**Background**

We rent rehabilitation equipment to hospitals and to patients at home. After knee surgery the leg has to be bent and straightened slowly for hours, which staff can't do by hand. We need a knee continuous passive motion machine that lies on the bed under the leg. Nurses set it for each patient, and our own workshop cleans and repairs it between rentals.

**Goals**

- Move the leg from -10 to 120 degrees of flexion at every thigh setting, at an average speed adjustable from 45 to 140 degrees a minute.
- Fit legs of 710 to 990 mm from hip joint to sole, left or right, on patients up to 135 kg (a leg of about 22 kg).
- Adjust to the patient by hand, without tools, including the foot's tilt and turn.
- Let the patient stop it at any time. A broken control lead must stop it too.
- Reverse when the leg resists, and hold the leg if power fails.
- Works cost of no more than 900 euros at 1,500 machines a year.

**Constraints**

- Base no longer than 1,050 mm; machine no wider than 370 mm, knobs included; no more than 13.5 kg.
- Duty: 4,500 running hours over five years.
- Our washable slings carry the leg. They wrap round smooth side bars 20 mm in diameter, 190 to 240 mm apart between centres.
- Mains of 100 to 240 V, 50/60 Hz, through our detachable two-core cords with an IEC 60320 C17 connector.
- IEC 60601-1, class II.
- Gaps that close during motion must stay under 8 mm or over 25 mm, to protect fingers.
- Spilt drinks and wiped-on disinfectant must not reach live parts or stop the drive.

---

**Lifting a leg that is almost straight**

The load is a 22 kg leg, 216 N. The hard moment is not full flexion but the start from -10 degrees, when the linkage lies nearly flat and a horizontal push has little lift in it.

My first thought is a motor at the knee hinge. With half the leg's weight acting at the knee, between supports 390 and 460 mm away, the hinge needs 108 N x 0.39 x 0.46 / 0.85 = 23 N m. A small 0.65 N m gearmotor would need another 35:1 stage. The hinge's outer face is already 131 mm from the middle and the gearbox is 33 mm deep, so 21 mm is left for that stage inside the 370 mm width. It would also drive one side only and twist the frame.

So the drive goes into the base. A carriage runs along a rail and pushes a strut welded under the calf frame. The thigh tubes pivot at the hip end, so the knee rises as the carriage moves toward the hip. One motor does everything; all other settings are made with bought hand knobs, which the cost aim wants anyway.

For the heaviest leg on the longest thigh I estimate 665 N for leg and frame, 185 N for the carriage's shoes and 10 N for the slot's seal: 860 N. A ball screw of 4 mm lead at 90 % gives 2π x 0.65 x 0.9 / 0.004 = 919 N. A plain trapezoidal screw at 35 % would give 357 N and stall. But a ball screw runs backwards under load: 860 N puts about 0.49 N m on the gearbox. The gearbox is therefore a self-locking worm, which saves a brake.

The full stroke is 578 mm. At 12 mm/s that is 48 s for 130 degrees, or 162 degrees a minute.

A 6000 bearing at the motor end takes the thrust, and a 608 at the far end floats. The thrust bearing's seat hangs on two beams milled into its own block, with a strain gauge on one. All the screw's force passes there, so the controller feels the leg resist whether the motor drives or holds back.

**Following the patient's hip**

A single thigh tube from knee hinge to base would swing about the axle in the base, 25 mm above the bed. I take the patient's hip joint to lie about 50 mm beyond that axle and 80 mm above it, so the leg would creep along its supports. Instead I use two tubes a side. The lower tube carries the thrust from a pivot 33 mm under the calf tube's axis. The upper tube carries the thigh from the knee hinge, and a curved link with 74 mm between pins keeps it pointing a little over the hip joint.

The price is that hinge angle and leg angle differ, by an amount that changes with the thigh setting. A sensor on the knee pin, read together with the motor's encoder, lets the controller work out both.

The thigh telescopes through 130 mm and the calf through 145 mm. The thigh telescope lies in the thrust path, about 450 N a side. A knob pressing with 1 kN at a friction of 0.15 would hold 2 x 150 = 300 N, at its tip and at the wall behind the rod, and slip, so the thigh knobs have cone points that drop into countersinks every 10 mm. The calf telescope carries only the foot, and there a plain stud on a milled flat will do.

The frame is 20 x 1.8 mild steel tube with laser-cut lugs, welded and powder coated. The slings fix the 20 mm. Moulded leg supports would need large tools for 3,000 pieces a year; sawn tube needs a welding jig. The knee hinge halves have a disc, neck and spigot in one piece, so they are investment cast in stainless steel. Sliding and wiped parts, the rods and the hip yoke, are polished stainless.

The yoke turns in acetal bearings on a 4 mm steel tongue, 76 mm wide, with the axle 86 mm past the last rail screws and 17 mm above the tongue's middle. With 250 N down and 860 N of thrust, (250 x 86 + 860 x 17) / 173 mm³ = 209 MPa at the screw holes, if the housing's floor beneath gives no support. IEC 60601-1 asks at least 2.5 on tensile strength where a patient is carried. Mild steel would give 360 / 209 = 1.7, so the hip tie is S700MC, 750 / 209 = 3.6. This steel cracks in tight bends, so both ties are bent to an inner radius of 8 mm, twice their thickness.

**A slot that keeps spills and fingers out**

Two round guide rods would leave the screw open to every spilt drink. An extruded aluminium rail encloses it, guides the carriage on acetal shoes and carries the screw ports for both end blocks. One die replaces several machined parts.

The carriage must reach out, so the rail has a 16 mm slot closed by two rubber lips. An 8 mm steel blade parts them. Its ends are rounded, and drains in the rail's floor let out what gets past. Above the lips the blade arches over the foot cover's edge. That neck is the most stressed piece: I estimate 47 N m of roll and about 250 MPa. S355 would be short of 2.5 too, at 470 / 250 = 1.9, so the blade is S690QL, 770 / 250 = 3.1. It is TIG-welded to saddle and sleeve in short runs with little heat, which would soften it.

The housings are injection moulded in flame-rated ABS with 3 mm walls. Formed sheet would need every screw tower and board post glued in. A moulded wall separates the mains inlet and supply from the rail.

**Stopping without trusting the controller**

Extension is cut by a switch with the hinge at -23 degrees, and a tooth in each hinge stops it at -25. The switch sits in the motor bridge's extend input, so no software fault can drive past it. A reed switch does the same for flexion, 3 mm past the stroke, with rubber buffers behind it. The stop key has its own core in the hand control's cord; pressing it, or cutting that core, drops a relay and brakes the motor.

The knee sensor's harness runs inside a side tube to a socket at the hip housing, then up a coiled lead outboard of the strut.

**Building and repairing it**

Screw, carriage, rail, end blocks, motor, ties and carrying handles make one chassis. It drops into the lower shells after the supply and main board. The thigh frame goes into its bearings and the covers close, with screws from below. Then come the calf frame on its axle, the upper thigh tubes, the links, the foot support, the knee sensor and the hand control. Repair runs in the reverse order: once the calf frame is off, ten screws and two socket nuts free both covers. The motor is held by two bracket screws and a coupling set screw.

**Against the brief**

- Range of -10 to 120 degrees: on the longest thigh drawn, the stroke's ends put the leg at -10 and about 123 degrees, with the hip joint where I take it to be; shorter ones use less of it. Nothing is spare at -10, so that end is to be measured on legs.
- Speed: the fast end is met with the present stroke, at 162 degrees a minute, and 144 at the rated thrust (10.7 mm/s). Beyond 10.7 x 60 x 130 / 140 = 596 mm of stroke the rated thrust gives less than 140, so the speed with a longer thigh is open. Smooth running at 45 is to be tested.
- Leg length: missed at the long end. Hinge to hip joint is about 265 to 400 mm and hinge to sole 390 to 535, but in a 990 mm leg the thigh usually takes about 455. A longer thigh needs more stroke, and at the foot end the blade is already 28 mm from the end of the cover's notch. The thigh slides must reach 55 mm further, and the rail grow into the base's free 100 mm. The calf slides end at the 535 mm that such a leg needs: the longer thigh sets the ankle almost 40 mm lower at full flexion, and another 55 mm of calf would then put the foot on the rail. Stroke, speed, thrust, the thigh slides' overlap, which falls from 102 to 47 mm, the tubes' gap over the hip cover and the stresses in tongue and blade have to be worked out anew, and may call for a bigger motor.
- 135 kg patient: 860 N of thrust against 900 rated is too close for an estimate, and is to be measured; the blade's neck and the tongue have their margin by estimate only, and are to be tested. For estimated loads IEC 60601-1 asks 4, not 2.5, so their 3.1 and 3.6 count only once the loads are measured. The pivot screws, each with about 450 N at 18 mm from its M6 thread, have yet to be worked out.
- Either leg, and settings without tools: met. The frame is symmetrical about the leg, and all settings use knobs.
- Patient stop and broken lead: met by the circuit when the cord is cut through or unplugged. A break in another core alone isn't shown to stop it: the controller must drop the relay when it loses the hand control.
- Reversal on resistance, and holding at power loss: to be tested.
- Size: met, 950 mm long and 330 mm wide.
- Mass: met as drawn, 12 kg against 13.5; the changes below must fit into the other 1.5 kg.
- Duty: the screw lasts (8.8 / 0.9)³ = 935 million turns, 3,700 km, against 194 km in 4,500 hours. The lives of the motor, the thrust bearing and the plastic shoes and bushes are to be tested. At 96 s a cycle the frame is loaded about 168,000 times, and my stress sums are static: fatigue has to be worked out at the welds of blade and frame and at the tongue's screw holes.
- Slings: met, with 20 mm bars 236 and 192 mm apart.
- Mains cord: met, with a C18 inlet and a 100 to 240 V supply.
- IEC 60601-1 and spills: to be tested.
- Finger gaps: missed at each knee as drawn. Towards -10 degrees the hinge closes from about 40 to about 2 mm on the lower thigh tube, and at full flexion the longest thigh's two tubes come within 25 mm of each other; a guard must cover both places. Missed too in at least one place with the longer thigh that the brief needs. At -10 degrees the lower thigh tubes would come to about 22 mm over a plain hip cover. A sloping flat on each of its shoulders, 5 mm deep under the tubes, leaves 27, and almost 26 under the thigh knobs. With both slides fully out, the knob behind the sole stays about 45 mm over the rail at the last of the foot's tilt, where 55 mm more of calf would leave 9. But the longer thigh takes almost 40 of those 45 mm, so the ankle discs' slots must then end sooner; the angle, and the tilt it costs, have to be worked out with it.
- Cost: not costed; pieces, tools and assembly time have to be priced before release. The single motor, tube frame, bought knobs and shared castings for the calf hinge halves serve it.

**Still to be drawn**

The model that follows lacks these changes, and each holds up release: the longer thigh slides and rail, the shorter ankle slots that go with them, and the guards at the knees.

design.py (build123d, millimetres) builds the pieces and their assembly, and ends with product, the parts list, where each made piece names the folder of its shop programs. Its other words: bodies: what moves as one, the first standing still; joins: how the copies of a body hold; joints: a tree, each at 0 in the pose drawn; after: joints that move first; holds_by: the pair that keeps a setting, or hand, or load; stops: copies that meet at the end of a range; loops: pins that close a linkage; couples: gears, screws, belts and cables; followers: pushed along until they touch; cables: drawn only; order: each copy with the way it comes from, and how far; show: about six seconds of the product at work; comes_out: pulls right out; bends: pressed aside as the other moves; carries: the load of its use; yearly: how many are made in a year; spec: the ratings, loads, sizes and flows of such a product; drives: what moves each axis; tools: tool points with their payload; unit: two parts of one bought reducer or screw. Part 1 of 4:

FILE: design.py
"""Knee continuous passive motion machine: a ball screw in the base pushes a linkage that bends the leg."""

import math
from functools import cache

from build123d import *


SIDES = (-1, 1)  # near, far
UP = (Align.CENTER, Align.CENTER, Align.MIN)
DOWN = (Align.CENTER, Align.CENTER, Align.MAX)
PITCH = {3: 0.5, 4: 0.7, 5: 0.8, 6: 1}
CLEAR = {3: 3.4, 4: 4.5, 5: 5.5, 6: 6.6}
RUN = 0.05  # comes off a pin that turns in a bush
PRESS = 0.08  # of a moulded tongue in its slot
M6_EYE = 6.4
M4_WASHER = (4.3, 9, 0.8)
BUSH_PRESS = 0.07  # a plastic bush is that much larger than its seat

# Housings
WALL, SOLE_Z, SEAM_Z = 3, 3, 25
FLOOR_Z = SOLE_Z + WALL
COVER_DRAFT, SHELL_DRAFT, RIB_DRAFT = 1, 1, 1
COVER_EDGE, SHELL_EDGE = 12, 6
NOTCH_R, NOTCH_MOUTH = 20, 18
FOOT_L, FOOT_HOLLOW, FOOT_NOTCH_X = 279, 16, 131
FOOT_SIDE = ((-3, 138), (112, 165), (FOOT_L, 114))
FOOT_CROWN = ((0, 68), (110, 73), (FOOT_L, 63))
FOOT_CORNERS = (18, 24)
HIP_X, HIP_L, HIP_NOTCH_X = 680, 270, 135
HIP_SIDE = ((0, 137), (140, 113), (HIP_L, 38))
HIP_CROWN = ((0, 67), (120, 69), (HIP_L, 41))
HIP_CORNERS = (24, 18)
HIP_FLAT, HIP_FLAT_LEAN, THIGH_LOW = 37, 8, 5.2  # each shoulder of the hip cover is cut flat, 37 from the thigh tube's axis where that lies lowest; leaves 27 for a finger
PAD_X, PAD_Y, PAD_R, PAD_RIM_Z, PAD_BELT_Z, PAD_TOP_Z = 215, 92, 42, 1, 6, 23
STEP_Z, STEP_X, STEP_Y, STEP_RAMP = 46, 84, 60, 50  # the seam rises over the mains inlet
FACET_AT, FACET_TOP, FACET_BLEND = (38, 116, 22.5), 39.5, 3
INLET_W, INLET_H, INLET_CUT_W, INLET_CUT_H, INLET_DEEP = 51.5, 31, 47.5, 27.5, 24  # IEC 60320 C18 with switch and fuses
FOOT_TOWERS = [(30, -118, 55), (38, 48, 55), (120, -144, 57), (120, 144, 57), (258, -50, 50), (258, 50, 50)]
HIP_TOWERS = [(100, -78, 54), (100, 78, 54), (195, -48, 44), (195, 48, 44)]
TOWER_D, TOWER_BORE, TOWER_FLOOR = 12.5, 7.6, 2.5
FEET = [(28, -95), (75, 100), (250, -85), (250, 85), (700, -85), (700, 85), (900, -42), (900, 42)]
CORD_Y, SOCKET_D, SOCKET_FLATS, SOCKET_PAD, GUARD_NECK = -70, 12, 11, 20, 8  # GX12
KNEE_CORD_Y, KNEE_PLUG_LEAN = -80, 45  # the knee lead plugs into the hip housing's inner face, out of the frame's reach
DAM_X, DAM_Y, DAM_Z, DAM_T = 184, 59, 40, 1.4  # a wall round the inlet and the supply
DRAIN_D, FOOT_DRAINS, HIP_DRAINS = 4, [(75, 0), (75, 75), (150, -44), (150, 44), (260, -28), (260, 28)], [(85, -44), (85, 44)]
POST_H = 10  # under the boards
FORK_X, FORK_H, FORK_D, FORK_GAP = 88, 28, 3, 3.6  # two pins that hold the mains cores beside the supply
SUPPLY_AT, SUPPLY_SIZE, SUPPLY_HOLES = (140, 92), (76.2, 50.8), (69.9, 44.5)
BOARD_AT, BOARD_SIZE, BOARD_HOLES, BOARD_T = (125, -92), (100, 76), (90, 66), 1.6
BOARD_PLUGS = {"J1": (43, 23), "J2": (-43, -8), "J3": (43, 6), "J4": (43, -15),  # supply, motor, hand control, knee
               "J6": (5.5, 33.5), "J7": (33, -32)}  # thrust gauge, flexion switch

# Rail, side tubes and ties
RAIL_X, RAIL_L, AXIS_Z = 106, 745, 34
RAIL_R, RAIL_FLAT, RAIL_WALL, RAIL_SLOT = 24, 12, 2.5, 16
RAIL_KEEL, RAIL_PAD_W, RAIL_TOP = 5.5, 36, 25
GUIDE_H, GUIDE_IN, GUIDE_OUT = 14, 22, 32
PORT_Y, PORT_Z, PORT_BOSS, PORT_DEEP = 22, 16, 4, 14
RAIL_DRAIN_D, RAIL_DRAINS_X = 5, (300, 480, 660)
LIP_L, LIP_H, LIP_T, LIP_TONGUE, LEAF_T, LEAF_PRESS = 720, 3, 1.6, (1.5, 2.5), 0.8, 0.1
SIDE_Y, SIDE_X, SIDE_L, SIDE_D, SIDE_WALL = 115, 195, 550, 20, 2
RIVET_D, RIVET_L, RIVET_HEAD, RIVET_HEAD_T = 7, 12, 10, 1  # two M5 rivet nuts in each end of a side tube
GRIP_X, GRIP_L, GRIP_D, GRIP_BORE, GRIP_EDGE = 335, 245, 30, 19.4, 3
TIE_T, TIE_W, TIE_SPAN, TIE_CRANK_Y, TIE_ANGLE, TIE_BOLTS = 4, 40, 250, 62, 15, 22
FOOT_TIE_X, HIP_TIE_X, TONGUE_W, TONGUE_END = 220, 720, 76, 943.5
TONGUE_TAPER_X, TONGUE_TIP_W, TONGUE_TIP_R = 890, 56, 6  # the tongue narrows into the nose
RAIL_BOLT_Y, SHELL_BOLT_Y = 9, 46
RAIL_BOLTS_X, RAIL_SHELL_X, TONGUE_SHELL_X = (FOOT_TIE_X, HIP_TIE_X, 840), 125, 870

# Drive
LEAD, SCREW_D, SCREW_L, SCREW_X = 4, 12, 750, 103
STROKE = (-206, 372)  # bends the leg from -10 to 120 degrees at every thigh length
STRETCHED = -95  # where the leg reaches -10 degrees with the thigh as it is set
BLOCK_W, BLOCK_R, DRIVE_BLOCK_H, DRIVE_BLOCK_T, END_BLOCK_H, END_BLOCK_T = 66, 5, 52, 14, 44, 12
FLEXURE_R, FLEXURE_SLOT, FLEXURE_REACH = 18.5, 5, 70  # two slots leave the thrust bearing's seat hanging on an upper and a lower beam
BEAM_L, BEAM_T, BEAM_FROM = 30, 6, 17
GAUGE, GAUGE_AT = (12, 5.5, 0.4), (-9.5, 23)  # reads the screw's thrust on the back of the upper beam
REED_AT, REED_D, REED_L, REED_PROUD = (-12, 10.5), 5, 25, 6  # the flexion switch, screwed in or out until it opens 3 past the stroke
THRUST_BEARING, END_BEARING = (10, 26, 8), (8, 22, 7)  # 6000 and 608: bore, outside, width
THRUST_SEAT, THRUST_LIP_D, CLIP_GROOVE = 11, 22, (27.2, 1.3)  # groove for a DIN 472 26 x 1.2 circlip
BUFFER_Y, BUFFER_D, BUFFER_L, HIP_BUFFER_L = 26.5, 10, 16, 10
MOTOR_X, MOTOR_BOX, MOTOR_END, MOTOR_HOLES = 57, (58, 40, 33), 18, (48, 30)
CAN_D, CAN_L, ENCODER_L = 36, 57, 12
BRACKET_T, BRACKET_H, BRACKET_REACH, BRACKET_BOLTS, GROMMET_HOLE, GROMMET_LIP = 2, 46, 44, 20, 8, 1.8
COUPLING_X, COUPLING_D, COUPLING_L, HUB_L, SHAFT_FLAT = 62, 20, 25, 10, 3
EYELET_L, EYELET_T = 5, 2  # limits the squeeze on a grommet
CARRIAGE_L, CARRIAGE_W, CARRIAGE_H, CARRIAGE_X = 126, 34, 30, 8
EAR_T, EAR_Y, SHOE_END, SHOE_PLAY = 8, 29, 2.5, 0.25
NUT_D, NUT_L, NUT_FLANGE, NUT_FLANGE_T, NUT_PCD = 22, 35, 40, 10, 32
NUT_FLOAT, NUT_SHOULDER = 0.5, 12  # the nut rocks on two washers and floats on two shoulder screws, so it takes thrust alone
SADDLE_L, SADDLE_T, SADDLE_BOLTS = 58, 3, (42, 25)
BLADE_T, BLADE_ROOT, BLADE_EYE, BLADE_TAB = 8, (40, 74), 12.5, 24  # leaves 25 for a finger at both covers' notches
BLADE_THROAT, BLADE_BACK, BLADE_SLOPE = 38, 30, 20  # its neck arches over the foot cover's edge and passes under the strut
BLADE_ROUND = 3  # its blunt ends part the lips
BLADE_HOLE_D, BLADE_HOLE_AT = 4, (52, -28)
SLEEVE_D, SLEEVE_L, AXLE_D = 16, 40, 10

# Leg frame
FRAME_Y, TUBE_D, TUBE_WALL = 118, 20, 1.8
KNEE_X, KNEE_Z, CALF_ANGLE, UPPER_ANGLE, LOWER_ANGLE = 755, 278, 1.5, -28, -32
CALF_END, KNOB_FROM_END = 302, 21
STRUT_AT, STRUT_ANGLE, STRUT_L, STRUT_R, STRUT_TRIM = 265, 40, 206, 50, 3
LUG_L, LUG_W, LUG_T, LUG_PLAY = 26, 18, 4, 0.5
LUG_ANGLE = 25  # the lugs lead the strut, which keeps the longest leg's foot over the rail at full flexion
HUB_D, HUB_W, NOSE_D, COLLAR_X, COLLAR_END, SPIGOT_L = 30, 13, 6, 22, 34, 9
KNEE_PIN_D, KNEE_PIN_FIT, KNEE_SEAT_L, KNEE_HEAD_D, KNEE_HEAD_T, KNEE_PLAY, KNEE_CAP_D = 10, 0.03, 7, 24, 2, 0.5, 26
CROSS_PIN_D, CROSS_PIN_L, CROSS_PIN_Z = 3, 28, 4
# The upper thigh tubes point over the patient's hip: the leg is straight with the hinge at -9 degrees, and at -10 with the hinge at -21, where the controller turns back.
# Whatever the thigh's length, a switch ends extension with the hinge at KNEE_TRIP, and a tooth in each hinge meets the end of its groove at KNEE_STOP,
# short of the frame's dead centre. The groove runs on to KNEE_FOLD; a switch and two buffers at the carriage end flexion before that.
KNEE_TRIP, KNEE_STOP, KNEE_FOLD = -23, -25, 127
TOOTH_R, TOOTH_W, TOOTH_H, TOOTH_REACH, GROOVE_W, GROOVE_DEEP = 10.5, 4.8, 8, 35, 5.4, 7.5
PIVOT_AT, PIVOT_DROP, HANGER_W, HANGER_T = 58, 33, 16, 8
PIVOT_D, PIVOT_SLEEVE_D, PIVOT_SLEEVE_L, PIVOT_FLOAT = 8, 14, 27, 0.5  # each thigh tube floats sideways and finds its leg of the yoke
UPPER_END, UPPER_PIN = 176, 152
LOWER_Y, LOWER_START, LOWER_END, LOWER_PIN = 96, -15, 240, 159
BOSS_D, BOSS_H, BOSS_SPIGOT_D, BOSS_SPIGOT_L = 12, 8, 9, 1.2
LINK_T, LINK_ENDS, LINK_BOW = 3, (13, 9), 13
LINK_SHOULDER, LINK_WASHER = 6, (8.4, 16, 1.6)  # leaves 0.4 of end play
SLIDE_D, YOKE_WALL, ROD_WALL = 15, 3, 4
LINER_D, LINER_BORE, LINER_L, LINER_FLANGE = 17, 15.25, 70, 1
HIP_PIVOT_X, YOKE_CORNER, YOKE_AXLE, YOKE_R, YOKE_TIP = 926, 12, 66, 30, 28
YOKE_HOLE, YOKE_ARCH = 24, 15  # the axle's opening in the nose: its width, and its height over the seam
THIGH_SLIDE, STOP_HEAD_D, STOP_SCREW_AT, STOP_PIN_D, STOP_PIN_L, STOP_PIN_PROUD = (-20, 110), 5.5, 6, 4, 16, 2.3
DIMPLE_PITCH, DIMPLE_D, DIMPLE_HOLE, STUD_TIP_D = 10, 5.5, 2.5, 1.5  # the thigh knobs' cone points lock in a row of countersinks
KNOB_TURNS, KNOB_OFF = 2, 13  # turns that lift a point out of its countersink, and that take a knob off
BEARING_W, BEARING_L, BEARING_GAP, BEARING_BOLTS, BEARING_PLAY = 22, 36, 4.4, 26, 0.25
BEARING_WALL, BEARING_EAR, BEARING_PILOT_D, BEARING_PILOT_L = 3, 5, 8, 3.5
KNOB_D, KNOB_H, KNOB_HUB_D, KNOB_HUB_H, KNOB_STUD, KNOB_BORE, KNOB_BUSH_D = 32, 21, 12, 10, 16, 12, 8

# Foot support
ANKLE_AT, CALF_SLIDE, FOOT_TILT = 412, (-100, 45), 15
ROD_TAIL, ROD_L, ROD_FLAT = 12, 268, 1.2
STOP_FROM_END, STOP_BOSS_D, STOP_BOSS_H, STOP_SPIGOT_D, KEYWAY_W, KEYWAY_DEEP = 52, 9, 3.5, 7, 5, 2.6  # the calf slide's stop
DISC_D, DISC_Y, PLATE_T, CLAMP_R, CLAMP_ANGLE, TILT_RANGE = 66, 100, 3, 23, 138, (-100, 25)  # folds flat over the calf
ANKLE_BOSS_D, ANKLE_PIN_D, ANKLE_SPIGOT_D, SPACER_L, WASHER_T = 14, 10, 8, 20, 1.6
STIRRUP_W, STIRRUP_DEEP, STIRRUP_FACET, STIRRUP_ARM = 72, 88, 20, 60
SOLE_W, SOLE_HEEL, SOLE_TOE, SOLE_CORNER, SOLE_CROWN = 96, 58, 200, 14, 8
SWIVEL_AT, SEAT_D, TURN_RANGE = 24, 120, 30
SPACER_D, TURN_STOP_L = 12, 5
FRICTION_WASHER, CLINCH_D, CLINCH_H, CLINCH_SHANK = (12, 40, 1.5), 11, 4, 8.7  # the sole turns on a clinch nut's body, and a knob locks it

# Knee sensor
SENSOR_R, SENSOR_TAIL, SENSOR_TAIL_R, CASE_WALL = 30, 34, 12, 2.5
SENSOR_Z, SENSOR_TAIL_Z, SENSOR_TOP_Z, SENSOR_BLEND = 16, 34, 43, 3
SENSOR_SCREWS = [(-18, 14, SENSOR_TOP_Z), (18, 14, SENSOR_TOP_Z), (37, 0, SENSOR_TAIL_Z)]
SENSOR_MOUNTS_X, SENSOR_THREAD, LIMITER_D, PILOT_PLAY = (22, 30), 9, 6, 0.2
SENSOR_BOARD, SENSOR_BOARD_Y, SENSOR_BOARD_Z, SENSOR_BOARD_HOLES = (24, 26), 6, 29.5, [(-8, 8), (8, 8)]
SENSOR_PLUGS = {"J1": (5.5, -5), "J2": (-7, -6)}  # lead and limit switch
ROTOR_D, ROTOR_TOP, MAGNET_D, MAGNET_H = 10, 26.5, 6, 2.5
ARM_ANGLE, ARM_T, ARM_Z, ARM_H = 114, 2.4, 20.4, 6
TRIP_R, TRIP_BOSS, TRIP_SCREW_L, TRIP_PROUD = 20, 6, 8, 2  # a set screw in the arm is set on each machine to open the switch 2 degrees before the stop
SWITCH_R, SWITCH_Z, SWITCH_CASE, SWITCH_HOLES, SWITCH_HINGE, SWITCH_OPENS = 16, 20.5, (12.8, 6.5, 5.8), 6.5, (-5.4, 5.3), 6.4
KEY_SLOT, KEY_SLOT_DEEP = (8, 4, 1.6), 5

# Hand control
HAND_AT, HAND_ANGLE = (339, -231), -6.5
HAND_NOSE, HAND_SIDE, HAND_CORNERS = -97, [(-88, 47), (-18, 53), (0, 38), (96, 33)], (12, 12, 16, 12)
HAND_BELLY = [(-105, 0), (-84, 0), (-70, 5), (-46, 5), (-32, 0), (-10, 0), (12, 8), (48, 8), (70, 0), (105, 0)]
HAND_SEAM, HAND_H, HAND_EDGE, HAND_RIM, HAND_RECESS, FILM_T = 18, 41, 4, 7, 1.5, 0.5
HAND_POSTS = [(-81, -26), (-81, 26), (84, -19), (84, 19)]
DISPLAY_X, DISPLAY_VIEW, DISPLAY_BOARD, DISPLAY_HOLES, DISPLAY_FRONT, WINDOW_T = -52, (16, 64), (36, 80), (31, 75), 7.6, 1
KEYS_X, KEY_PITCH, KEY_GRID, KEY_D, KEY_PROUD = 22, (20, 16), (4, 3), 11, 1
KEY_BOARD, KEY_BOARD_HOLES, KEY_BOARD_Z, MAT_SIZE, MAT_T, SWITCH_H, KEY_GAP = (104, 54), (94, 42), 30, (82, 52), 1.5, 5, 0.3
KEY_BOARD_PLUGS = {"J1": (45, 0), "J2": (-45, 0)}  # cord and display, on the underside


def place(origin, z=(0, 0, 1), x=None):
    """A frame at origin with its z, and its x if that matters, along the given ways."""
    return Plane(origin, x_dir=x, z_dir=z).location if x else Plane(origin, z_dir=z).location


def tilted(x, z, angle):
    """A frame in the middle plane whose x rises by angle."""
    return Location((x, 0, z), (0, -angle, 0))


def outward(side, x, y, z=0):
    """A frame at y from the middle plane on that side, with its z pointing out."""
    return place((x, side * y, z), (0, side, 0), (1, 0, 0))


def inward(side, x, y, z=0):
    return place((x, side * y, z), (0, -side, 0), (1, 0, 0))


def seen_from(frame, other):
    return (frame.inverse() * other).position


def polar(r, angle):
    return r * math.cos(math.radians(angle)), r * math.sin(math.radians(angle))


def grid(centre, pitch):
    return [(centre[0] + i * pitch[0] / 2, centre[1] + j * pitch[1] / 2) for i in SIDES for j in SIDES]


# Frames of the links
CALF = tilted(KNEE_X, KNEE_Z, CALF_ANGLE)
UPPER = tilted(KNEE_X, KNEE_Z, UPPER_ANGLE)
LOWER = CALF * tilted(-PIVOT_AT, -PIVOT_DROP, LOWER_ANGLE - CALF_ANGLE)
YOKE = tilted(HIP_PIVOT_X, SEAM_Z, LOWER_ANGLE)
STRUT = CALF * tilted(-STRUT_AT, 0, STRUT_ANGLE) * Pos(-STRUT_L, 0, 0)
LUG = STRUT * tilted(0, 0, LUG_ANGLE) * Pos(-LUG_L, 0, 0)
STRUT_PIN = LUG.position
CARRIAGE = Pos(STRUT_PIN.X, 0, AXIS_Z)
ANKLE = CALF * Pos(-ANKLE_AT, 0, 0)
STIRRUP = ANKLE * tilted(0, 0, FOOT_TILT)
SWIVEL = STIRRUP * place((PLATE_T + FRICTION_WASHER[2] - STIRRUP_DEEP, 0, SWIVEL_AT), (1, 0, 0), (0, 0, 1))
LINK_CHORD = (UPPER * Pos(UPPER_PIN, 0, 0)).position - (LOWER * Pos(LOWER_PIN, 0, 0)).position
LINK = LOWER * tilted(LOWER_PIN, 0, math.degrees(math.atan2(LINK_CHORD.Z, LINK_CHORD.X)) - LOWER_ANGLE)
SENSOR = CALF * place((0, -FRAME_Y, 0), (0, -1, 0), (-1, 0, 0))
HAND = Location((*HAND_AT, 0), HAND_ANGLE)
FACET = Plane(FACET_AT, x_dir=(-1, -1, 0), z_dir=(-1, 1, -math.sqrt(2) * math.tan(math.radians(SHELL_DRAFT))))

# Sizes that follow
BORE = TUBE_D - 2 * TUBE_WALL
LINK_Y = FRAME_Y + TUBE_D / 2 + BOSS_H
STUD_H = LINK_Y - LOWER_Y - TUBE_D / 2
HANGER_Y = FRAME_Y - HANGER_T / 2
LUG_GAP = SLEEVE_L + 2 * (1 + LUG_PLAY)
AXLE_L = LUG_GAP + 2 * LUG_T + 0.4
SADDLE_X = sum(BLADE_ROOT) / 2
SEAT_SCREW = (STIRRUP_W + SPACER_D) / 2 / math.cos(math.radians(TURN_RANGE))  # its spacer meets the edge of the stirrup
PIN_RISE = STRUT_PIN.Z - AXIS_Z
YOKE_PIVOT = seen_from(YOKE, LOWER)
RAIL_END = RAIL_X + RAIL_L
THRUST_X = SCREW_X - THRUST_BEARING[2]
TOWERS = FOOT_TOWERS + [(HIP_X + x, y, z) for x, y, z in HIP_TOWERS]
SHELL_BOLTS = [(x, s * SHELL_BOLT_Y) for x in (FOOT_TIE_X, HIP_TIE_X) for s in SIDES] + [(TONGUE_SHELL_X, 0)]
BOARD_POSTS = grid(SUPPLY_AT, SUPPLY_HOLES) + grid(BOARD_AT, BOARD_HOLES)
TIE_RISE = SEAM_Z - SIDE_D / 2 - RIVET_HEAD_T - FLOOR_Z - TIE_T
STEP_INSET = (STEP_Z - SEAM_Z) * math.tan(math.radians(COVER_DRAFT))  # the foot shell is flush at its raised seam; lower down the cover's rim is a drip edge
BRACKET_X = MOTOR_X + GROMMET_LIP
MOTOR_BOLTS = grid((MOTOR_END - MOTOR_BOX[0] / 2, 0), MOTOR_HOLES)
PORTS = grid((0, 0), (2 * PORT_Y, 2 * PORT_Z))
NUT_BOLTS = [(s * NUT_PCD / 2, 0) for s in SIDES]
CLAMP_AT = polar(CLAMP_R, CLAMP_ANGLE - FOOT_TILT)
STOP_SLOT = (YOKE_TIP + STOP_SCREW_AT + THIGH_SLIDE[0], YOKE_TIP + STOP_SCREW_AT + THIGH_SLIDE[1])
KNOB_ON_ROD = ANKLE_AT - CALF_END + KNOB_FROM_END
FLAT_ENDS = (KNOB_ON_ROD + CALF_SLIDE[0] - 5, KNOB_ON_ROD + CALF_SLIDE[1] + 5)
KEYWAY_X, KEYWAY_L = ANKLE_AT - CALF_END + STOP_FROM_END + sum(CALF_SLIDE) / 2, CALF_SLIDE[1] - CALF_SLIDE[0] + 4.1
PANEL_Z = HAND_H - HAND_RECESS
ROOF_Z = PANEL_Z - CASE_WALL
DISPLAY_Z = ROOF_Z - 0.3 - DISPLAY_FRONT
KEYS = [(KEYS_X + (i - (KEY_GRID[0] - 1) / 2) * KEY_PITCH[0], (j - (KEY_GRID[1] - 1) / 2) * KEY_PITCH[1]) for i in range(KEY_GRID[0]) for j in range(KEY_GRID[1])]
FLANK = math.degrees(math.acos((SENSOR_R - SENSOR_TAIL_R) / SENSOR_TAIL))
SENSOR_EXIT = place((*polar(SENSOR_R, FLANK), SENSOR_Z + CASE_WALL + 6), (*polar(1, FLANK), 0), (0, 0, 1)) * Pos(0, 18, 0)
SWITCH_SEAT = Rot(0, 0, 180 - KNEE_TRIP + ARM_ANGLE) * place((SWITCH_R, SWITCH_OPENS, SWITCH_Z + SWITCH_CASE[2]), (0, 0, -1), (1, 0, 0))


# Housings


def rounded_plan(edges, corners):
    """The face inside the edges, with each corner (x, y, radius) rounded on both sides of the middle."""
    with BuildSketch() as plan:
        add(Face(Wire(edges)))
        for x, y, radius in corners:
            fillet([v for v in plan.vertices() if abs(v.X - x) + abs(abs(v.Y) - y) < 0.1], radius)
    return plan.sketch


@cache
def housing_plan(end, notched=False, inset=0):
    """Outline of the "foot" or "hip" housing at its seam; the cover's is notched over the rail."""
    side, radii = (FOOT_SIDE, FOOT_CORNERS) if end == "foot" else (HIP_SIDE, HIP_CORNERS)
    outer, inner = (side[0], side[2]) if end == "foot" else (side[2], side[0])
    tip, way = (FOOT_NOTCH_X, 1) if end == "foot" else (HIP_NOTCH_X, -1)
    with BuildLine() as outline:
        for s in SIDES:
            ThreePointArc([(x, s * y) for x, y in side])
            if notched:
                Polyline((inner[0], s * inner[1]), (inner[0], s * NOTCH_R), (tip + way * NOTCH_R, s * NOTCH_R))
        if notched:
            ThreePointArc((tip + way * NOTCH_R, -NOTCH_R), (tip, 0), (tip + way * NOTCH_R, NOTCH_R))
        else:
            Line((inner[0], -inner[1]), inner)
        if end == "foot":
            ThreePointArc((outer[0], -outer[1]), (FOOT_HOLLOW, 0), outer)
        else:
            Line((outer[0], -outer[1]), outer)
    corners = [(*side[0], radii[0]), (*side[2], radii[1])] + [(inner[0], NOTCH_R, NOTCH_MOUTH)] * notched
    return inset_by(rounded_plan(outline.edges(), corners), inset)


def inset_by(plan, inset):
    """A smooth outline of lines and arcs, moved in by inset."""
    edges = []
    for edge in plan.edges():
        normal = lambda t: edge.tangent_at(t).cross(Vector(0, 0, 1))
        way = 1 if plan.face().is_inside(edge @ 0.5 + normal(0.5) * 0.1) else -1
        a, b, c = (edge @ t + normal(t) * way * inset for t in (0, 0.5, 1))
        edges.append(Edge.make_line(a, c) if edge.geom_type == GeomType.LINE else Edge.make_three_point_arc(a, b, c))
    return Face(Wire(edges))


def pad_plan(length, width, radius):
    with BuildSketch() as plan:
        RectangleRounded(length, width, radius)
    return plan.sketch


def drafted(plan, z0, z1, angle):
    """The plan, laid at z0 and drawn to z1 with its sides leaning in."""
    with BuildPart() as prism:
        with BuildSketch(Plane(origin=(0, 0, z0))) as start:
            add(plan)
        extrude(start.sketch, amount=z1 - z0, dir=(0, 0, 1))
        sides = prism.faces().filter_by(lambda f: abs(f.normal_at().Z) < 0.01)
        draft(sides, Plane(origin=(0, 0, z0), z_dir=(0, 0, z1 - z0)), angle)
    return prism.part


@cache
def cover_body(end, inset=0):
    """The solid form of a cover, or of the room that lies inset inside it."""
    crown = FOOT_CROWN if end == "foot" else HIP_CROWN
    arc = Edge.make_three_point_arc(*crown)
    with BuildPart() as body:
        add(drafted(housing_plan(end, True, inset), SEAM_Z, 80, COVER_DRAFT))
        with BuildSketch(Plane.XZ):
            with Locations(Location(arc.arc_center, -90)):
                Circle(arc.radius - inset)
        extrude(amount=200, both=True, mode=Mode.INTERSECT)
        fillet(body.faces().filter_by(GeomType.CYLINDER).sort_by(SortBy.AREA)[-1].edges(), COVER_EDGE - inset)
        if end == "hip":
            low = tilted(HIP_PIVOT_X - HIP_X, SEAM_Z, -THIGH_LOW)
            with Locations(*[low * Pos(-HIP_L / 2, s * LOWER_Y, YOKE_PIVOT.Z) * Rot(-s * HIP_FLAT_LEAN, 0, 0) * Pos(0, 0, -HIP_FLAT - inset) for s in SIDES]):
                Box(2 * HIP_L, 150, 50, align=UP, mode=Mode.SUBTRACT)
    return body.part


@cache
def shell_body(end, inset=0):
    """The solid form of a lower shell before its seam is cut, or of the room inside it."""
    with BuildPart() as body:
        add(drafted(housing_plan(end, False, inset + STEP_INSET * (end == "foot")), STEP_Z + 1 if end == "foot" else SEAM_Z, SOLE_Z + inset, SHELL_DRAFT))
        floor = body.faces().sort_by(Axis.Z)[0].edges()
        if inset and end == "foot":
            chamfer(floor, 0.6 * (SHELL_EDGE - inset))
        else:
            fillet(floor, SHELL_EDGE - inset)
        if end == "foot":
            with BuildSketch(FACET.offset(-inset)):
                Rectangle(200, 100)
            recess = extrude(amount=80, mode=Mode.PRIVATE)
            add(split(recess, Plane.XY.offset(FACET_TOP + inset), Keep.BOTTOM, mode=Mode.PRIVATE), mode=Mode.SUBTRACT)
            if not inset:
                fillet(body.faces().filter_by(FACET)[0].edges().filter_by(lambda e: e.center().Z < FACET_TOP - 1), FACET_BLEND)
    return body.part


@cache
def below_seam(end):
    """All that lies under the seam between cover and shell."""
    with BuildPart() as below:
        with Locations((140, 0, SEAM_Z)):
            Box(500, 500, 100, align=DOWN)
        if end == "foot":
            for z, run in ((SEAM_Z, STEP_RAMP), (STEP_Z, 0)):
                with BuildSketch(Plane.XY.offset(z)):
                    with Locations((STEP_X + run, STEP_Y - run)):
                        Rectangle(STEP_X + run + 110, 250 - STEP_Y + run, align=(Align.MAX, Align.MIN))
            loft()
    return below.part


def seam_holes(end):
    """Frames and diameters of the side tubes' holes in the seam."""
    x, way = (FOOT_L, 1) if end == "foot" else (0, -1)
    return [(place((x - way * 50, s * SIDE_Y, SEAM_Z), (way, 0, 0)), SIDE_D + 0.6) for s in SIDES]


def socket_section(play=0):
    """Two flats keep a socket from turning in its hole."""
    with BuildSketch() as section:
        Circle((SOCKET_D + play) / 2)
        Rectangle(2 * SOCKET_D, SOCKET_FLATS + play, mode=Mode.INTERSECT)
    return section.sketch


@cache
def openings(end, way):
    """What is cut from the cover (way 1) or the shell (way -1) for the rail, the tubes and the cord."""
    x0, x1 = (FOOT_NOTCH_X - 15, FOOT_L + 70) if end == "foot" else (-70, HIP_NOTCH_X + 15)
    r = RAIL_R + 0.6
    with BuildPart() as cut:
        with BuildSketch(Plane.YZ.offset(x0 if way > 0 or end == "hip" else FOOT_L - 10)):
            with Locations((0, AXIS_Z)):
                SlotCenterToCenter(2 * RAIL_FLAT, 2 * r)
                if way > 0:
                    Trapezoid(2 * (RAIL_FLAT + r) + 1, 12, 87.5, align=(Align.CENTER, Align.MAX))
                    with Locations((0, RAIL_TOP + LIP_H + 0.5)):
                        Trapezoid(RAIL_PAD_W + 1.8, 8, 87, align=(Align.CENTER, Align.MAX))
        extrude(amount=x1 - x0 if way > 0 else 80)
        for frame, d in seam_holes(end):
            with Locations(frame):
                Cylinder(d / 2, 110, align=UP)
        if end == "hip":
            with BuildSketch(*[outward(s, HIP_PIVOT_X - HIP_X, 32, SEAM_Z) for s in SIDES]):
                if way > 0:  # the cover arches over the yoke's cranks
                    Ellipse(YOKE_HOLE / 2, YOKE_ARCH)
                else:
                    Circle(YOKE_HOLE / 2)
            extrude(amount=110)
        x, y = (FOOT_L, CORD_Y) if end == "foot" else (0, KNEE_CORD_Y)
        with BuildSketch(Plane.YZ.offset(x)):
            with Locations((y, SEAM_Z)):
                add(socket_section(0.2))
        extrude(amount=10, both=True)
    return cut.part


def cone(at, z0, z1, d, angle=RIB_DRAFT):
    """A post or core pin that is d across at its tip, z1, and widens toward its root, z0."""
    grow = abs(z1 - z0) * math.tan(math.radians(angle))
    return Solid.make_cone(d / 2 + grow, d / 2, abs(z1 - z0), Plane((*at, z0), z_dir=(0, 0, z1 - z0)))


def cover(end, towers):
    with BuildPart() as cover:
        add(cover_body(end))
        add(cover_body(end, WALL), mode=Mode.SUBTRACT)
        for *at, tower_z in towers:  # bosses for the screws
            add(cone(at, 80, tower_z - 1, 7, 0.5) & cover_body(end, WALL / 2))
            add(cone(at, tower_z - 1, 80, 2.4, 0.5) & cover_body(end, WALL - 0.4), mode=Mode.SUBTRACT)
        add(openings(end, 1), mode=Mode.SUBTRACT)
        add(below_seam(end), mode=Mode.SUBTRACT)
    return cover.part


def make_foot_cover():
    return cover("foot", FOOT_TOWERS)


def make_hip_cover():
    return cover("hip", HIP_TOWERS)


def tower_bore(at, tower_z):
    return cone(at, SOLE_Z - 1, tower_z - 1 - TOWER_FLOOR, TOWER_BORE)


def socket_pad():
    """Makes the shell flush with the cover, so that the socket's nut clamps both."""
    return drafted(Pos(FOOT_L - WALL / 2, CORD_Y) * pad_plan(WALL, SOCKET_PAD, 0.5), SEAM_Z, SEAM_Z - SOCKET_PAD / 2, SHELL_DRAFT)


def shell(end, towers, tie_x, drains):
    with BuildPart() as shell:
        add(shell_body(end))
        add(shell_body(end, WALL), mode=Mode.SUBTRACT)
        add(below_seam(end), mode=Mode.INTERSECT)
        if end == "foot":
            add(socket_pad())
            add(drafted(Pos(FOOT_L - 2 * WALL, CORD_Y) * pad_plan(2 * WALL, SOCKET_PAD - 3, 0.5), SEAM_Z, SEAM_Z - SOCKET_PAD / 2 + 1.5, SHELL_DRAFT), mode=Mode.SUBTRACT)
        add(openings(end, -1), mode=Mode.SUBTRACT)
        for *at, tower_z in towers:  # hollow towers with a seat for the cover's boss
            add(cone(at, FLOOR_Z - 1, tower_z, TOWER_D))
            add([tower_bore(at, tower_z), cone(at, tower_z, tower_z - 1, 7.3, 10)], mode=Mode.SUBTRACT)
            with Locations((*at, tower_z)):
                Cylinder(1.9, 10, mode=Mode.SUBTRACT)
        x0 = 0 if end == "foot" else HIP_X
        with Locations(*[(x - x0, s * RAIL_BOLT_Y) for x in RAIL_BOLTS_X if 0 < x - x0 < HIP_L for s in SIDES]):
            Cylinder(5.5, 2 * FLOOR_Z, mode=Mode.SUBTRACT)  # room for the heads of the rail's screws
        with Locations(*[(tie_x - x0, s * SHELL_BOLT_Y) for s in SIDES]):
            Cylinder(CLEAR[4] / 2, 2 * FLOOR_Z, mode=Mode.SUBTRACT)
        with Locations(*drains):
            Cylinder(DRAIN_D / 2, 2 * FLOOR_Z, mode=Mode.SUBTRACT)
    return shell.part


def dam():
    """Keeps what runs off the rail out of the mains bay; above the seam it stands clear of the cover."""
    with BuildSketch() as plan:
        with Locations((DAM_X, DAM_Y)):
            Rectangle(DAM_X + 20, FOOT_L, align=(Align.MAX, Align.MIN))
        with Locations((DAM_X - DAM_T, DAM_Y + DAM_T)):
            Rectangle(DAM_X + 20, FOOT_L, align=(Align.MAX, Align.MIN), mode=Mode.SUBTRACT)
    with BuildPart() as wall:
        add(drafted(plan.sketch, DAM_Z, FLOOR_Z - 1, -0.5))
        add((shell_body("foot", WALL / 2) & below_seam("foot")) + shell_body("foot", WALL + 1), mode=Mode.INTERSECT)
    return wall.part


def inlet_window(reach):
    """The mains inlet's window, from just inside the wall straight out."""
    with BuildPart() as window:
        with BuildSketch(Plane(FACET_AT, x_dir=FACET.x_dir, z_dir=(-1, 1, 0)).offset(-WALL - 0.6)):
            RectangleRounded(INLET_CUT_W, INLET_CUT_H, 1.5)
        extrude(amount=reach)
    return window.part


def make_foot_shell():
    with BuildPart() as foot_shell:
        add([shell("foot", FOOT_TOWERS, FOOT_TIE_X, FOOT_DRAINS), dam()])
        for at in BOARD_POSTS:
            add(cone(at, FLOOR_Z - 1, FLOOR_Z + POST_H, 6))
            add(cone(at, FLOOR_Z + POST_H, FLOOR_Z, 2.1, 0.5), mode=Mode.SUBTRACT)
        for s in SIDES:
            add(cone((FORK_X, SUPPLY_AT[1] + s * (FORK_GAP + FORK_D) / 2), FLOOR_Z - 1, FLOOR_Z + FORK_H, FORK_D))
        with Locations((RAIL_SHELL_X, 0, FLOOR_Z)):  # a ring that the rail lies on
            Cylinder(4.5, TIE_T, align=UP)
            Cylinder(CLEAR[4] / 2, 2 * TIE_T, mode=Mode.SUBTRACT)
        add(inlet_window(2 * WALL), mode=Mode.SUBTRACT)
    return foot_shell.part


def pad_dome(side, inset=0):
    """One of the two round pads that steady the nose."""
    r, top = PAD_R - inset, PAD_TOP_Z - inset
    with BuildPart() as dome:
        with BuildSketch(Plane.XZ):
            with BuildLine():
                Polyline((0, top), (0, PAD_RIM_Z - inset), (r + (0.2 if inset else -0.2), PAD_RIM_Z - inset), (r, PAD_BELT_Z))
                Spline((r, PAD_BELT_Z), (r * 0.72, top - 6.5), (0, top), tangents=((-0.05, 1), (-1, 0)))
            make_face()
        revolve(axis=Axis.Z)
    return Pos(PAD_X, side * PAD_Y) * Rot(0, 0, side * 60) * dome.part


def over_pad(side):
    return Pos(PAD_X, side * PAD_Y) * Rot(0, 0, side * 60) * cone((0, 0), SEAM_Z + 1, PAD_BELT_Z, 2 * PAD_R)


def make_hip_shell():
    with BuildPart() as hip_shell:
        add(shell("hip", HIP_TOWERS, HIP_TIE_X, HIP_DRAINS))
        for s in SIDES:
            wall = (drafted(housing_plan("hip"), SEAM_Z, 0, -RIB_DRAFT) & over_pad(s)) - openings("hip", -1)  # leans out to the pad
            add(pad_dome(s) + wall - pad_dome(s, WALL) - drafted(housing_plan("hip", False, WALL / 2), SEAM_Z, -1, SHELL_DRAFT))
        with Locations((TONGUE_SHELL_X - HIP_X, 0)):
            Cylinder(CLEAR[4] / 2, 2 * FLOOR_Z, mode=Mode.SUBTRACT)
        for x, y in BEARING_SCREWS:  # room for the screws' tips
            add(cone((x - HIP_X, y), FLOOR_Z + 1, FLOOR_Z - 1, 5), mode=Mode.SUBTRACT)
    return hip_shell.part


# Rail, side tubes and ties


def tapped(d, depth):
    """The room of a blind thread, from z = 0 down: the thread, the drill's run beyond it and its point."""
    core, floor = (d - PITCH[d]) / 2, depth + 3 * PITCH[d]
    with BuildPart() as hole:
        with BuildSketch(Plane.XZ):
            Polygon((0, 0), (0, -floor - 0.6 * core), (core, -floor), (core, -depth), (d / 2, -depth), (d / 2, 0), align=None)
        revolve(axis=Axis.Z)
    return hole.part


def tube(d, wall, x0, x1):
    with BuildPart() as length:
        with BuildSketch(Plane.YZ.offset(x0)):
            Circle(d / 2)
            Circle(d / 2 - wall, mode=Mode.SUBTRACT)
        extrude(amount=x1 - x0)
    return length.part


@cache
def rail_section():
    """The extrusion, about the screw's axis: a slot on top, a guide channel and two screw ports on each side."""
    with BuildSketch() as room:
        SlotCenterToCenter(2 * RAIL_FLAT, 2 * (RAIL_R - RAIL_WALL))
        Rectangle(2 * GUIDE_OUT, 2 * RAIL_R, mode=Mode.INTERSECT)
        with Locations((0, RAIL_KEEL - RAIL_R)):
            Rectangle(2 * PORT_Y, 10, align=(Align.CENTER, Align.MAX), mode=Mode.SUBTRACT)
        with Locations(*grid((0, 0), (2 * GUIDE_IN + 14, GUIDE_H + RAIL_WALL))):
            Rectangle(14, RAIL_WALL, mode=Mode.SUBTRACT)
        with Locations(*PORTS):
            Circle(PORT_BOSS, mode=Mode.SUBTRACT)
        with Locations(*grid((0, 0), (2 * PORT_Y + 10, 2 * PORT_Z - 4))):
            Rectangle(10, 12, mode=Mode.SUBTRACT)
    with BuildSketch() as section:
        SlotCenterToCenter(2 * RAIL_FLAT, 2 * RAIL_R)
        with Locations((0, RAIL_TOP)):
            Rectangle(RAIL_PAD_W, 4, align=(Align.CENTER, Align.MAX))
        add(room.sketch, mode=Mode.SUBTRACT)
        with Locations((0, RAIL_R)):
            Rectangle(RAIL_SLOT, 10, mode=Mode.SUBTRACT)
        with Locations(*PORTS):
            Circle((4 - PITCH[4]) / 2, mode=Mode.SUBTRACT)
        with Locations(*[(s * (RAIL_FLAT + polar(RAIL_R, 36)[0]), polar(RAIL_R, 36)[1]) for s in SIDES]):
            Circle(0.8, mode=Mode.SUBTRACT)  # the line along each shoulder
    return section.sketch


def make_rail():
    with BuildPart() as rail:
        with BuildSketch(Plane.YZ):
            add(rail_section())
        extrude(amount=RAIL_L)
        with Locations(*[(x, y, z) for x in (0, RAIL_L) for y, z in PORTS]):
            Cylinder(2, 2 * PORT_DEEP, rotation=(0, 90, 0), mode=Mode.SUBTRACT)
        with Locations(*[(x - RAIL_X, s * RAIL_BOLT_Y, -RAIL_R) for x in RAIL_BOLTS_X for s in SIDES]):
            Cylinder(2.5, RAIL_KEEL, align=UP, mode=Mode.SUBTRACT)
        with Locations((RAIL_SHELL_X - RAIL_X, 0, -RAIL_R)):
            Cylinder(2, RAIL_KEEL, align=UP, mode=Mode.SUBTRACT)
        with Locations(*[(x - RAIL_X, 0, -RAIL_R) for x in RAIL_DRAINS_X]):
            Cylinder(RAIL_DRAIN_D / 2, RAIL_KEEL, align=UP, mode=Mode.SUBTRACT)
    return rail.part


# A thin leaf rises from each edge of the slot. The two press together in a ridge, which sheds what falls on it outward, and the blade folds them up and aside.
LEAF_ROOT = RAIL_SLOT / 2 - LIP_TONGUE[0]
LIP_SECTION = [(-LEAF_PRESS, LIP_H), (-LEAF_PRESS, LIP_H - LEAF_T), (LEAF_ROOT, LIP_T - LEAF_T), (LEAF_ROOT, -LIP_TONGUE[1]), (RAIL_SLOT / 2, -LIP_TONGUE[1]), (RAIL_SLOT / 2, 0),
               (RAIL_PAD_W / 2, 0), (RAIL_PAD_W / 2, LEAF_T), (RAIL_PAD_W / 2 - 1, LIP_T - 0.2), (LEAF_ROOT, LIP_T)]


def make_slot_lip():
    with BuildPart() as lip:
        with BuildSketch(Plane.YZ):
            Polygon(*LIP_SECTION, align=None)
        extrude(amount=LIP_L / 2, both=True)
    return lip.part


SIDE_BOLTS_X = [x + s * TIE_BOLTS / 2 for x in (FOOT_TIE_X, HIP_TIE_X) for s in SIDES]


def make_side_tube():
    with BuildPart() as side:
        add(tube(SIDE_D, SIDE_WALL, 0, SIDE_L))
        with Locations(*[(x - SIDE_X, 0) for x in SIDE_BOLTS_X]):
            Cylinder(RIVET_D / 2, SIDE_D, align=DOWN, mode=Mode.SUBTRACT)
    return side.part


def make_grip():
    with BuildPart() as grip:
        add(tube(GRIP_D, (GRIP_D - GRIP_BORE) / 2, 0, GRIP_L))
        fillet(grip.edges().filter_by(GeomType.CIRCLE).group_by(SortBy.RADIUS)[-1], GRIP_EDGE)
    return grip.part


def folded(middle, thickness, bend=1):
    """The section of a sheet that is bent along a middle line, every bend at one inner radius: bend times the thickness."""
    with BuildSketch() as section:
        with BuildLine():
            FilletPolyline(*middle, radius=thickness * (bend + 0.5))
        trace(line_width=thickness)
    return section.sketch


def tie_line():
    """Middle line of a tie, across the base: flat under the rail, cranked up under the side tubes."""
    half = [(TIE_CRANK_Y, TIE_T / 2), (TIE_CRANK_Y + TIE_RISE / math.tan(math.radians(TIE_ANGLE)), TIE_RISE + TIE_T / 2), (TIE_SPAN / 2, TIE_RISE + TIE_T / 2)]
    return [(-y, z) for y, z in half[::-1]] + half


def tie():
    with BuildPart() as tie:
        with BuildSketch(Plane.YZ):
            add(folded(tie_line(), TIE_T, 2))  # as S700MC needs
        extrude(amount=TIE_W / 2, both=True)
        with Locations(*grid((0, 0), (TIE_BOLTS, 2 * SIDE_Y)), (0, -RAIL_BOLT_Y), (0, RAIL_BOLT_Y)):
            Cylinder(CLEAR[5] / 2, 30, mode=Mode.SUBTRACT)
        with Locations((0, -SHELL_BOLT_Y), (0, SHELL_BOLT_Y)):
            Cylinder(2, 30, mode=Mode.SUBTRACT)
    return tie.part


def make_foot_tie():
    return tie()


BEARING_Y = (BEARING_GAP + BEARING_W) / 2
BEARING_SCREWS = grid((HIP_PIVOT_X, 0), (BEARING_BOLTS, 2 * BEARING_Y))
TONGUE_THREADS = [(x - HIP_TIE_X, y) for x, y in [(TONGUE_SHELL_X, 0), *BEARING_SCREWS]]


def tongue_plan():
    """The hip tie's tongue, which carries the yoke's bearings."""
    half = [(TIE_W / 2, TONGUE_W / 2), (TONGUE_TAPER_X - HIP_TIE_X, TONGUE_W / 2), (TONGUE_END - HIP_TIE_X, TONGUE_TIP_W / 2)]
    with BuildSketch() as tongue:
        Polygon(*[(x, -y) for x, y in half], *half[::-1], align=None)
        fillet(tongue.vertices().group_by(Axis.X)[-1], TONGUE_TIP_R)
        with Locations(*[(RAIL_BOLTS_X[-1] - HIP_TIE_X, s * RAIL_BOLT_Y) for s in SIDES]):
            Circle(CLEAR[5] / 2, mode=Mode.SUBTRACT)
        with Locations(*[(HIP_PIVOT_X - HIP_TIE_X, s * BEARING_Y) for s in SIDES]):
            Circle(BEARING_PILOT_D / 2 + 0.1, mode=Mode.SUBTRACT)
    return tongue.sketch


def make_hip_tie():
    with BuildPart() as hip_tie:
        add(tie())
        extrude(tongue_plan(), amount=TIE_T)
        with Locations(*TONGUE_THREADS):
            Cylinder(2, TIE_T, align=UP, mode=Mode.SUBTRACT)
    return hip_tie.part


# Drive

BUFFER_THREAD = 6
REED_HOLE = (REED_AT[0], -REED_AT[1])


def block(height, thickness):
    """A block on the rail's end. z = 0 is the face that lies on the rail."""
    with BuildPart() as block:
        with BuildSketch():
            RectangleRounded(BLOCK_W, height, BLOCK_R)
            with Locations(*PORTS):
                Circle(CLEAR[4] / 2, mode=Mode.SUBTRACT)
        extrude(amount=-thickness)
        with Locations((-BUFFER_Y, 0), (BUFFER_Y, 0)):
            add(tapped(4, BUFFER_THREAD + 1), mode=Mode.SUBTRACT)
    return block.part


def seat(d, depth):
    """The room of a bearing seat with its lead-in."""
    with BuildPart() as room:
        Cylinder(d / 2, depth, align=DOWN)
        Cone(d / 2, d / 2 + 0.5, 0.5, align=DOWN)
    return room.part


def make_drive_block():
    """It is the load cell too: all the screw's thrust passes through its two beams."""
    with BuildPart() as drive_block:
        add(block(DRIVE_BLOCK_H, DRIVE_BLOCK_T))
        with BuildSketch():
            add([arc_slot(FLEXURE_R, middle - FLEXURE_REACH, middle + FLEXURE_REACH, FLEXURE_SLOT) for middle in (0, 180)])
        extrude(amount=-DRIVE_BLOCK_T, mode=Mode.SUBTRACT)
        with BuildSketch():  # thins the beams, and frees them from the rail's end
            with Locations(*[(0, s * (BEAM_FROM + BEAM_L / 2)) for s in SIDES]):
                RectangleRounded(BEAM_L, BEAM_L, BLOCK_R)
        extrude(amount=BEAM_T - DRIVE_BLOCK_T, mode=Mode.SUBTRACT)
        Cylinder(THRUST_LIP_D / 2, DRIVE_BLOCK_T, align=DOWN, mode=Mode.SUBTRACT)
        add(seat(THRUST_BEARING[1], THRUST_SEAT), mode=Mode.SUBTRACT)
        with Locations((0, 0, THRUST_BEARING[2] - THRUST_SEAT)):
            Cylinder(CLIP_GROOVE[0] / 2, CLIP_GROOVE[1], align=UP, mode=Mode.SUBTRACT)
        with Locations(*[place((BLOCK_W / 2, s * BRACKET_BOLTS / 2, -DRIVE_BLOCK_T / 2), (1, 0, 0)) for s in SIDES]):
            add(tapped(4, 8), mode=Mode.SUBTRACT)
    return drive_block.part


def make_end_block():
    with BuildPart() as end_block:
        add(block(END_BLOCK_H, END_BLOCK_T))
        add(seat(END_BEARING[1], END_BLOCK_T), mode=Mode.SUBTRACT)  # the bearing floats in it
        with Locations(REED_HOLE):
            Cylinder(REED_D / 2, END_BLOCK_T, align=DOWN, mode=Mode.SUBTRACT)
    return end_block.part


BRACKET_LINE = [(-BRACKET_REACH, BRACKET_T / 2), ((BLOCK_W + BRACKET_T) / 2, BRACKET_T / 2), ((BLOCK_W + BRACKET_T) / 2, RAIL_X - BRACKET_X)]
BRACKET_BOLT_Z = RAIL_X - DRIVE_BLOCK_T / 2 - BRACKET_X
SHAFT_HOLE = 16


def make_motor_bracket():
    with BuildPart() as bracket:
        with BuildSketch(Plane.XZ):
            add(folded(BRACKET_LINE, BRACKET_T))
        extrude(amount=BRACKET_H / 2, both=True)
        Cylinder(SHAFT_HOLE / 2, 10, mode=Mode.SUBTRACT)
        with Locations(*MOTOR_BOLTS):
            Cylinder(GROMMET_HOLE / 2, 10, mode=Mode.SUBTRACT)
        with Locations(*[(BLOCK_W / 2, s * BRACKET_BOLTS / 2, BRACKET_BOLT_Z) for s in SIDES]):
            Cylinder(CLEAR[4] / 2, 10, rotation=(0, 90, 0), mode=Mode.SUBTRACT)
    return bracket.part


@cache
def carriage_section():
    with BuildSketch() as section:
        RectangleRounded(CARRIAGE_W, CARRIAGE_H, 1)
        RectangleRounded(2 * EAR_Y, EAR_T, 0.5)
        Circle(NUT_D / 2 + NUT_FLOAT, mode=Mode.SUBTRACT)
    return section.sketch


SADDLE_SCREWS = grid((0, 0), SADDLE_BOLTS)
MAGNET_SEAT = MAGNET_D + 0.05


def make_carriage():
    with BuildPart() as carriage:
        with BuildSketch(Plane.YZ):
            add(carriage_section())
        extrude(amount=CARRIAGE_L)
        with Locations(*[place((0, y, z), (-1, 0, 0)) for y, z in NUT_BOLTS]):
            add(tapped(3, 7), mode=Mode.SUBTRACT)
        with Locations(*[(SADDLE_X - CARRIAGE_X + x, y, CARRIAGE_H / 2) for x, y in SADDLE_SCREWS]):
            add(tapped(4, 6), mode=Mode.SUBTRACT)
        with Locations(place((CARRIAGE_L, *REED_AT), (1, 0, 0))):  # for the flexion switch's magnet
            r = MAGNET_SEAT / 2
            add(turned([(0, 0), (0, -MAGNET_H - 0.6 * r), (r, -MAGNET_H), (r, 0)]), mode=Mode.SUBTRACT)
    return carriage.part


SHOE_DEEP = EAR_Y - GUIDE_IN + 1

def make_shoe():
    """A trough over the carriage's ear, open toward -z; the ear's tip lies at z = 0."""
    with BuildPart() as shoe:
        with BuildSketch(Plane.XY.offset(-SHOE_DEEP)):
            RectangleRounded(CARRIAGE_L + 2 * SHOE_END + 0.2, GUIDE_H - 2 * SHOE_PLAY + 0.1, 1)
        extrude(amount=SHOE_DEEP + GUIDE_OUT - EAR_Y - SHOE_PLAY, taper=0.5)
        with BuildSketch():
            Rectangle(CARRIAGE_L + 0.05, EAR_T + 0.05)
        extrude(amount=-SHOE_DEEP, taper=-0.5, mode=Mode.SUBTRACT)
    return shoe.part


def make_saddle():
    with BuildPart() as saddle:
        with BuildSketch():
            RectangleRounded(SADDLE_L, CARRIAGE_W, 3)
            Rectangle(BLADE_TAB + 0.2, BLADE_T + 0.2, mode=Mode.SUBTRACT)
            with Locations(*SADDLE_SCREWS):
                Circle(CLEAR[4] / 2, mode=Mode.SUBTRACT)
        extrude(amount=SADDLE_T)
    return saddle.part


EYE_HOLE = SLEEVE_D + 0.25
BLADE_FOOT, BLADE_WAIST = CARRIAGE_H / 2 + SADDLE_T - PIN_RISE, RAIL_TOP + LEAF_ROOT + LIP_H - PIN_RISE


def blade_outline(foot=BLADE_FOOT):
    """Upright where it passes the lips, and arched from there to its eye."""
    nose, tail = BLADE_ROOT
    front, back = (0, -BLADE_EYE), polar(BLADE_EYE, 90 - BLADE_SLOPE)
    throat, shoulder = (nose, -BLADE_EYE), (tail, back[1] - (tail - back[0]) * math.tan(math.radians(BLADE_SLOPE)))
    with BuildSketch() as outline:
        with BuildLine():
            ThreePointArc(back, (-BLADE_EYE, 0), front)
            Polyline(front, throat, (nose, foot), (tail, foot), shoulder, back)
        make_face()
        fillet(outline.vertices().sort_by_distance((*throat, 0))[0], BLADE_THROAT)
        fillet(outline.vertices().sort_by_distance((*shoulder, 0))[0], BLADE_BACK)
    return outline.sketch


def blade_plan():
    with BuildSketch() as plan:
        add(blade_outline())
        with Locations((SADDLE_X, BLADE_FOOT)):
            Rectangle(BLADE_TAB, SADDLE_T - 1, align=(Align.CENTER, Align.MAX))
    return plan.sketch


def make_blade():
    """Stands on the carriage and passes between the lips; its eye lies at the origin."""
    with BuildPart() as blade:
        extrude(blade_plan(), amount=BLADE_T / 2, both=True)
        fillet(blade.edges().filter_by(lambda e: abs(e.center().Z) > 1 and e.center().Y > BLADE_FOOT + 1), BLADE_ROUND)
        Hole(EYE_HOLE / 2)
        with Locations(BLADE_HOLE_AT):
            Hole(BLADE_HOLE_D / 2)
    return blade.part


def turned(profile):
    """A round piece from its half section, as (radius, z) corners."""
    with BuildPart() as piece:
        with BuildSketch(Plane.XZ):
            Polygon(*profile, align=None)
        revolve(axis=Axis.Z)
    return piece.part


def sleeve(d, bore, length):
    with BuildPart() as sleeve:
        Cylinder(d / 2, length, align=UP)
        Cylinder(bore / 2, length, align=UP, mode=Mode.SUBTRACT)
        chamfer(sleeve.edges().filter_by(GeomType.CIRCLE), 0.3)
    return sleeve.part


def make_carriage_sleeve():
    return sleeve(SLEEVE_D, AXLE_D + 2, SLEEVE_L)


AXLE_THREAD = 12


def make_strut_axle():
    with BuildPart() as axle:
        Cylinder((AXLE_D - RUN) / 2, AXLE_L, align=UP)
        chamfer(axle.edges().filter_by(GeomType.CIRCLE), 0.3)
        with Locations(place((0, 0, AXLE_L)), place((0, 0, 0), (0, 0, -1))):
            add(tapped(6, AXLE_THREAD), mode=Mode.SUBTRACT)
    return axle.part


# Leg frame


def bent(corners, radius, d, wall):
    """A tube along straight runs between corners, with bends of one radius."""
    path = [Vector(corners[0])]
    edges = []
    for a, b, c in zip(corners, corners[1:], corners[2:]):
        back, ahead = (Vector(a) - Vector(b)).normalized(), (Vector(c) - Vector(b)).normalized()
        reach = radius / math.tan(math.radians(back.get_angle(ahead)) / 2)
        start, end = Vector(b) + back * reach, Vector(b) + ahead * reach
        edges += [Edge.make_line(path[-1], start), Edge.make_tangent_arc(start, -back, end)]
        path.append(end)
    edges.append(Edge.make_line(path[-1], corners[-1]))
    with BuildPart() as bent_tube:
        with BuildSketch(Plane(corners[0], z_dir=edges[0] % 0)):
            Circle(d / 2)
            Circle(d / 2 - wall, mode=Mode.SUBTRACT)
        sweep(path=Wire(edges))
    return bent_tube.part


STRUT_PATH = [(STRUT_L - STRUT_TRIM, -FRAME_Y, 0), (0, -FRAME_Y, 0), (0, FRAME_Y, 0), (STRUT_L - STRUT_TRIM, FRAME_Y, 0)]
COPE_WAY = (*polar(1, STRUT_ANGLE)[:1], 0, -polar(1, STRUT_ANGLE)[1])
COPE_D = TUBE_D + 0.25


def make_strut():
    with BuildPart() as strut:
        add(bent(STRUT_PATH, STRUT_R, TUBE_D, TUBE_WALL))
        with Locations(*[place((STRUT_L, s * FRAME_Y, 0), COPE_WAY, (0, s, 0)) * Rot(0, 0, 45) for s in SIDES]):
            Cylinder(COPE_D / 2, 80, mode=Mode.SUBTRACT)  # coped to the calf tubes
    return strut.part


def make_strut_lug():
    with BuildPart() as lug:
        with BuildSketch():
            Circle(LUG_W / 2)
            Rectangle(LUG_L - 6, LUG_W, align=(Align.MIN, Align.CENTER))
            with Locations((LUG_L, 0)):
                Circle(TUBE_D / 2, mode=Mode.SUBTRACT)
            Circle(AXLE_D / 2, mode=Mode.SUBTRACT)
        extrude(amount=LUG_T)
    return lug.part


def liner_seat(x, way):
    """The reamed mouth of a telescope."""
    return place((x, 0, 0), (way, 0, 0)) * Cylinder(LINER_D / 2, LINER_L, align=UP, mode=Mode.PRIVATE)


def make_liner():
    """Lines the mouth of a telescope, from z = 0 down; the knob's stud passes through its wall and keeps it in."""
    bore, r = LINER_BORE / 2, (LINER_D + BUSH_PRESS) / 2
    with BuildPart() as liner:
        add(turned([(bore, -LINER_L), (r - 0.3, -LINER_L), (r, 0.6 - LINER_L), (r, 0), (TUBE_D / 2, 0), (TUBE_D / 2, LINER_FLANGE), (bore, LINER_FLANGE)]))
        with Locations(place((0, 0, -KNOB_FROM_END), (1, 0, 0))):
            Cylinder(CLEAR[6] / 2, TUBE_D, align=UP, mode=Mode.SUBTRACT)
        with Locations(place((0, 0, -STOP_FROM_END), (-1, 0, 0))):  # for the calf slide's stop screw
            Cylinder(CLEAR[5] / 2, TUBE_D, align=UP, mode=Mode.SUBTRACT)
    return liner.part


def make_calf_tube():
    """From the knee toward -x."""
    with BuildPart() as calf_tube:
        add(tube(TUBE_D, TUBE_WALL, -CALF_END, -COLLAR_END))
        add(liner_seat(-CALF_END, 1), mode=Mode.SUBTRACT)
        with Locations((KNOB_FROM_END - CALF_END, 0)):
            Cylinder(BOSS_SPIGOT_D / 2, TUBE_D, align=UP, mode=Mode.SUBTRACT)
        with Locations((STOP_FROM_END - CALF_END, 0)):
            Cylinder(STOP_SPIGOT_D / 2, TUBE_D, align=DOWN, mode=Mode.SUBTRACT)
    return calf_tube.part


def make_upper_thigh_tube():
    with BuildPart() as upper:
        add(tube(TUBE_D, TUBE_WALL, COLLAR_END, UPPER_END))
        with Locations((UPPER_PIN, 0)):
            Cylinder(BOSS_SPIGOT_D / 2, TUBE_D, align=UP, mode=Mode.SUBTRACT)
    return upper.part


STOP_SLOT_L, STOP_SLOT_W = STOP_SLOT[1] - STOP_SLOT[0] + STOP_HEAD_D + 0.1, STOP_HEAD_D + 1
SLEEVE_HOLE = PIVOT_SLEEVE_D + 0.25
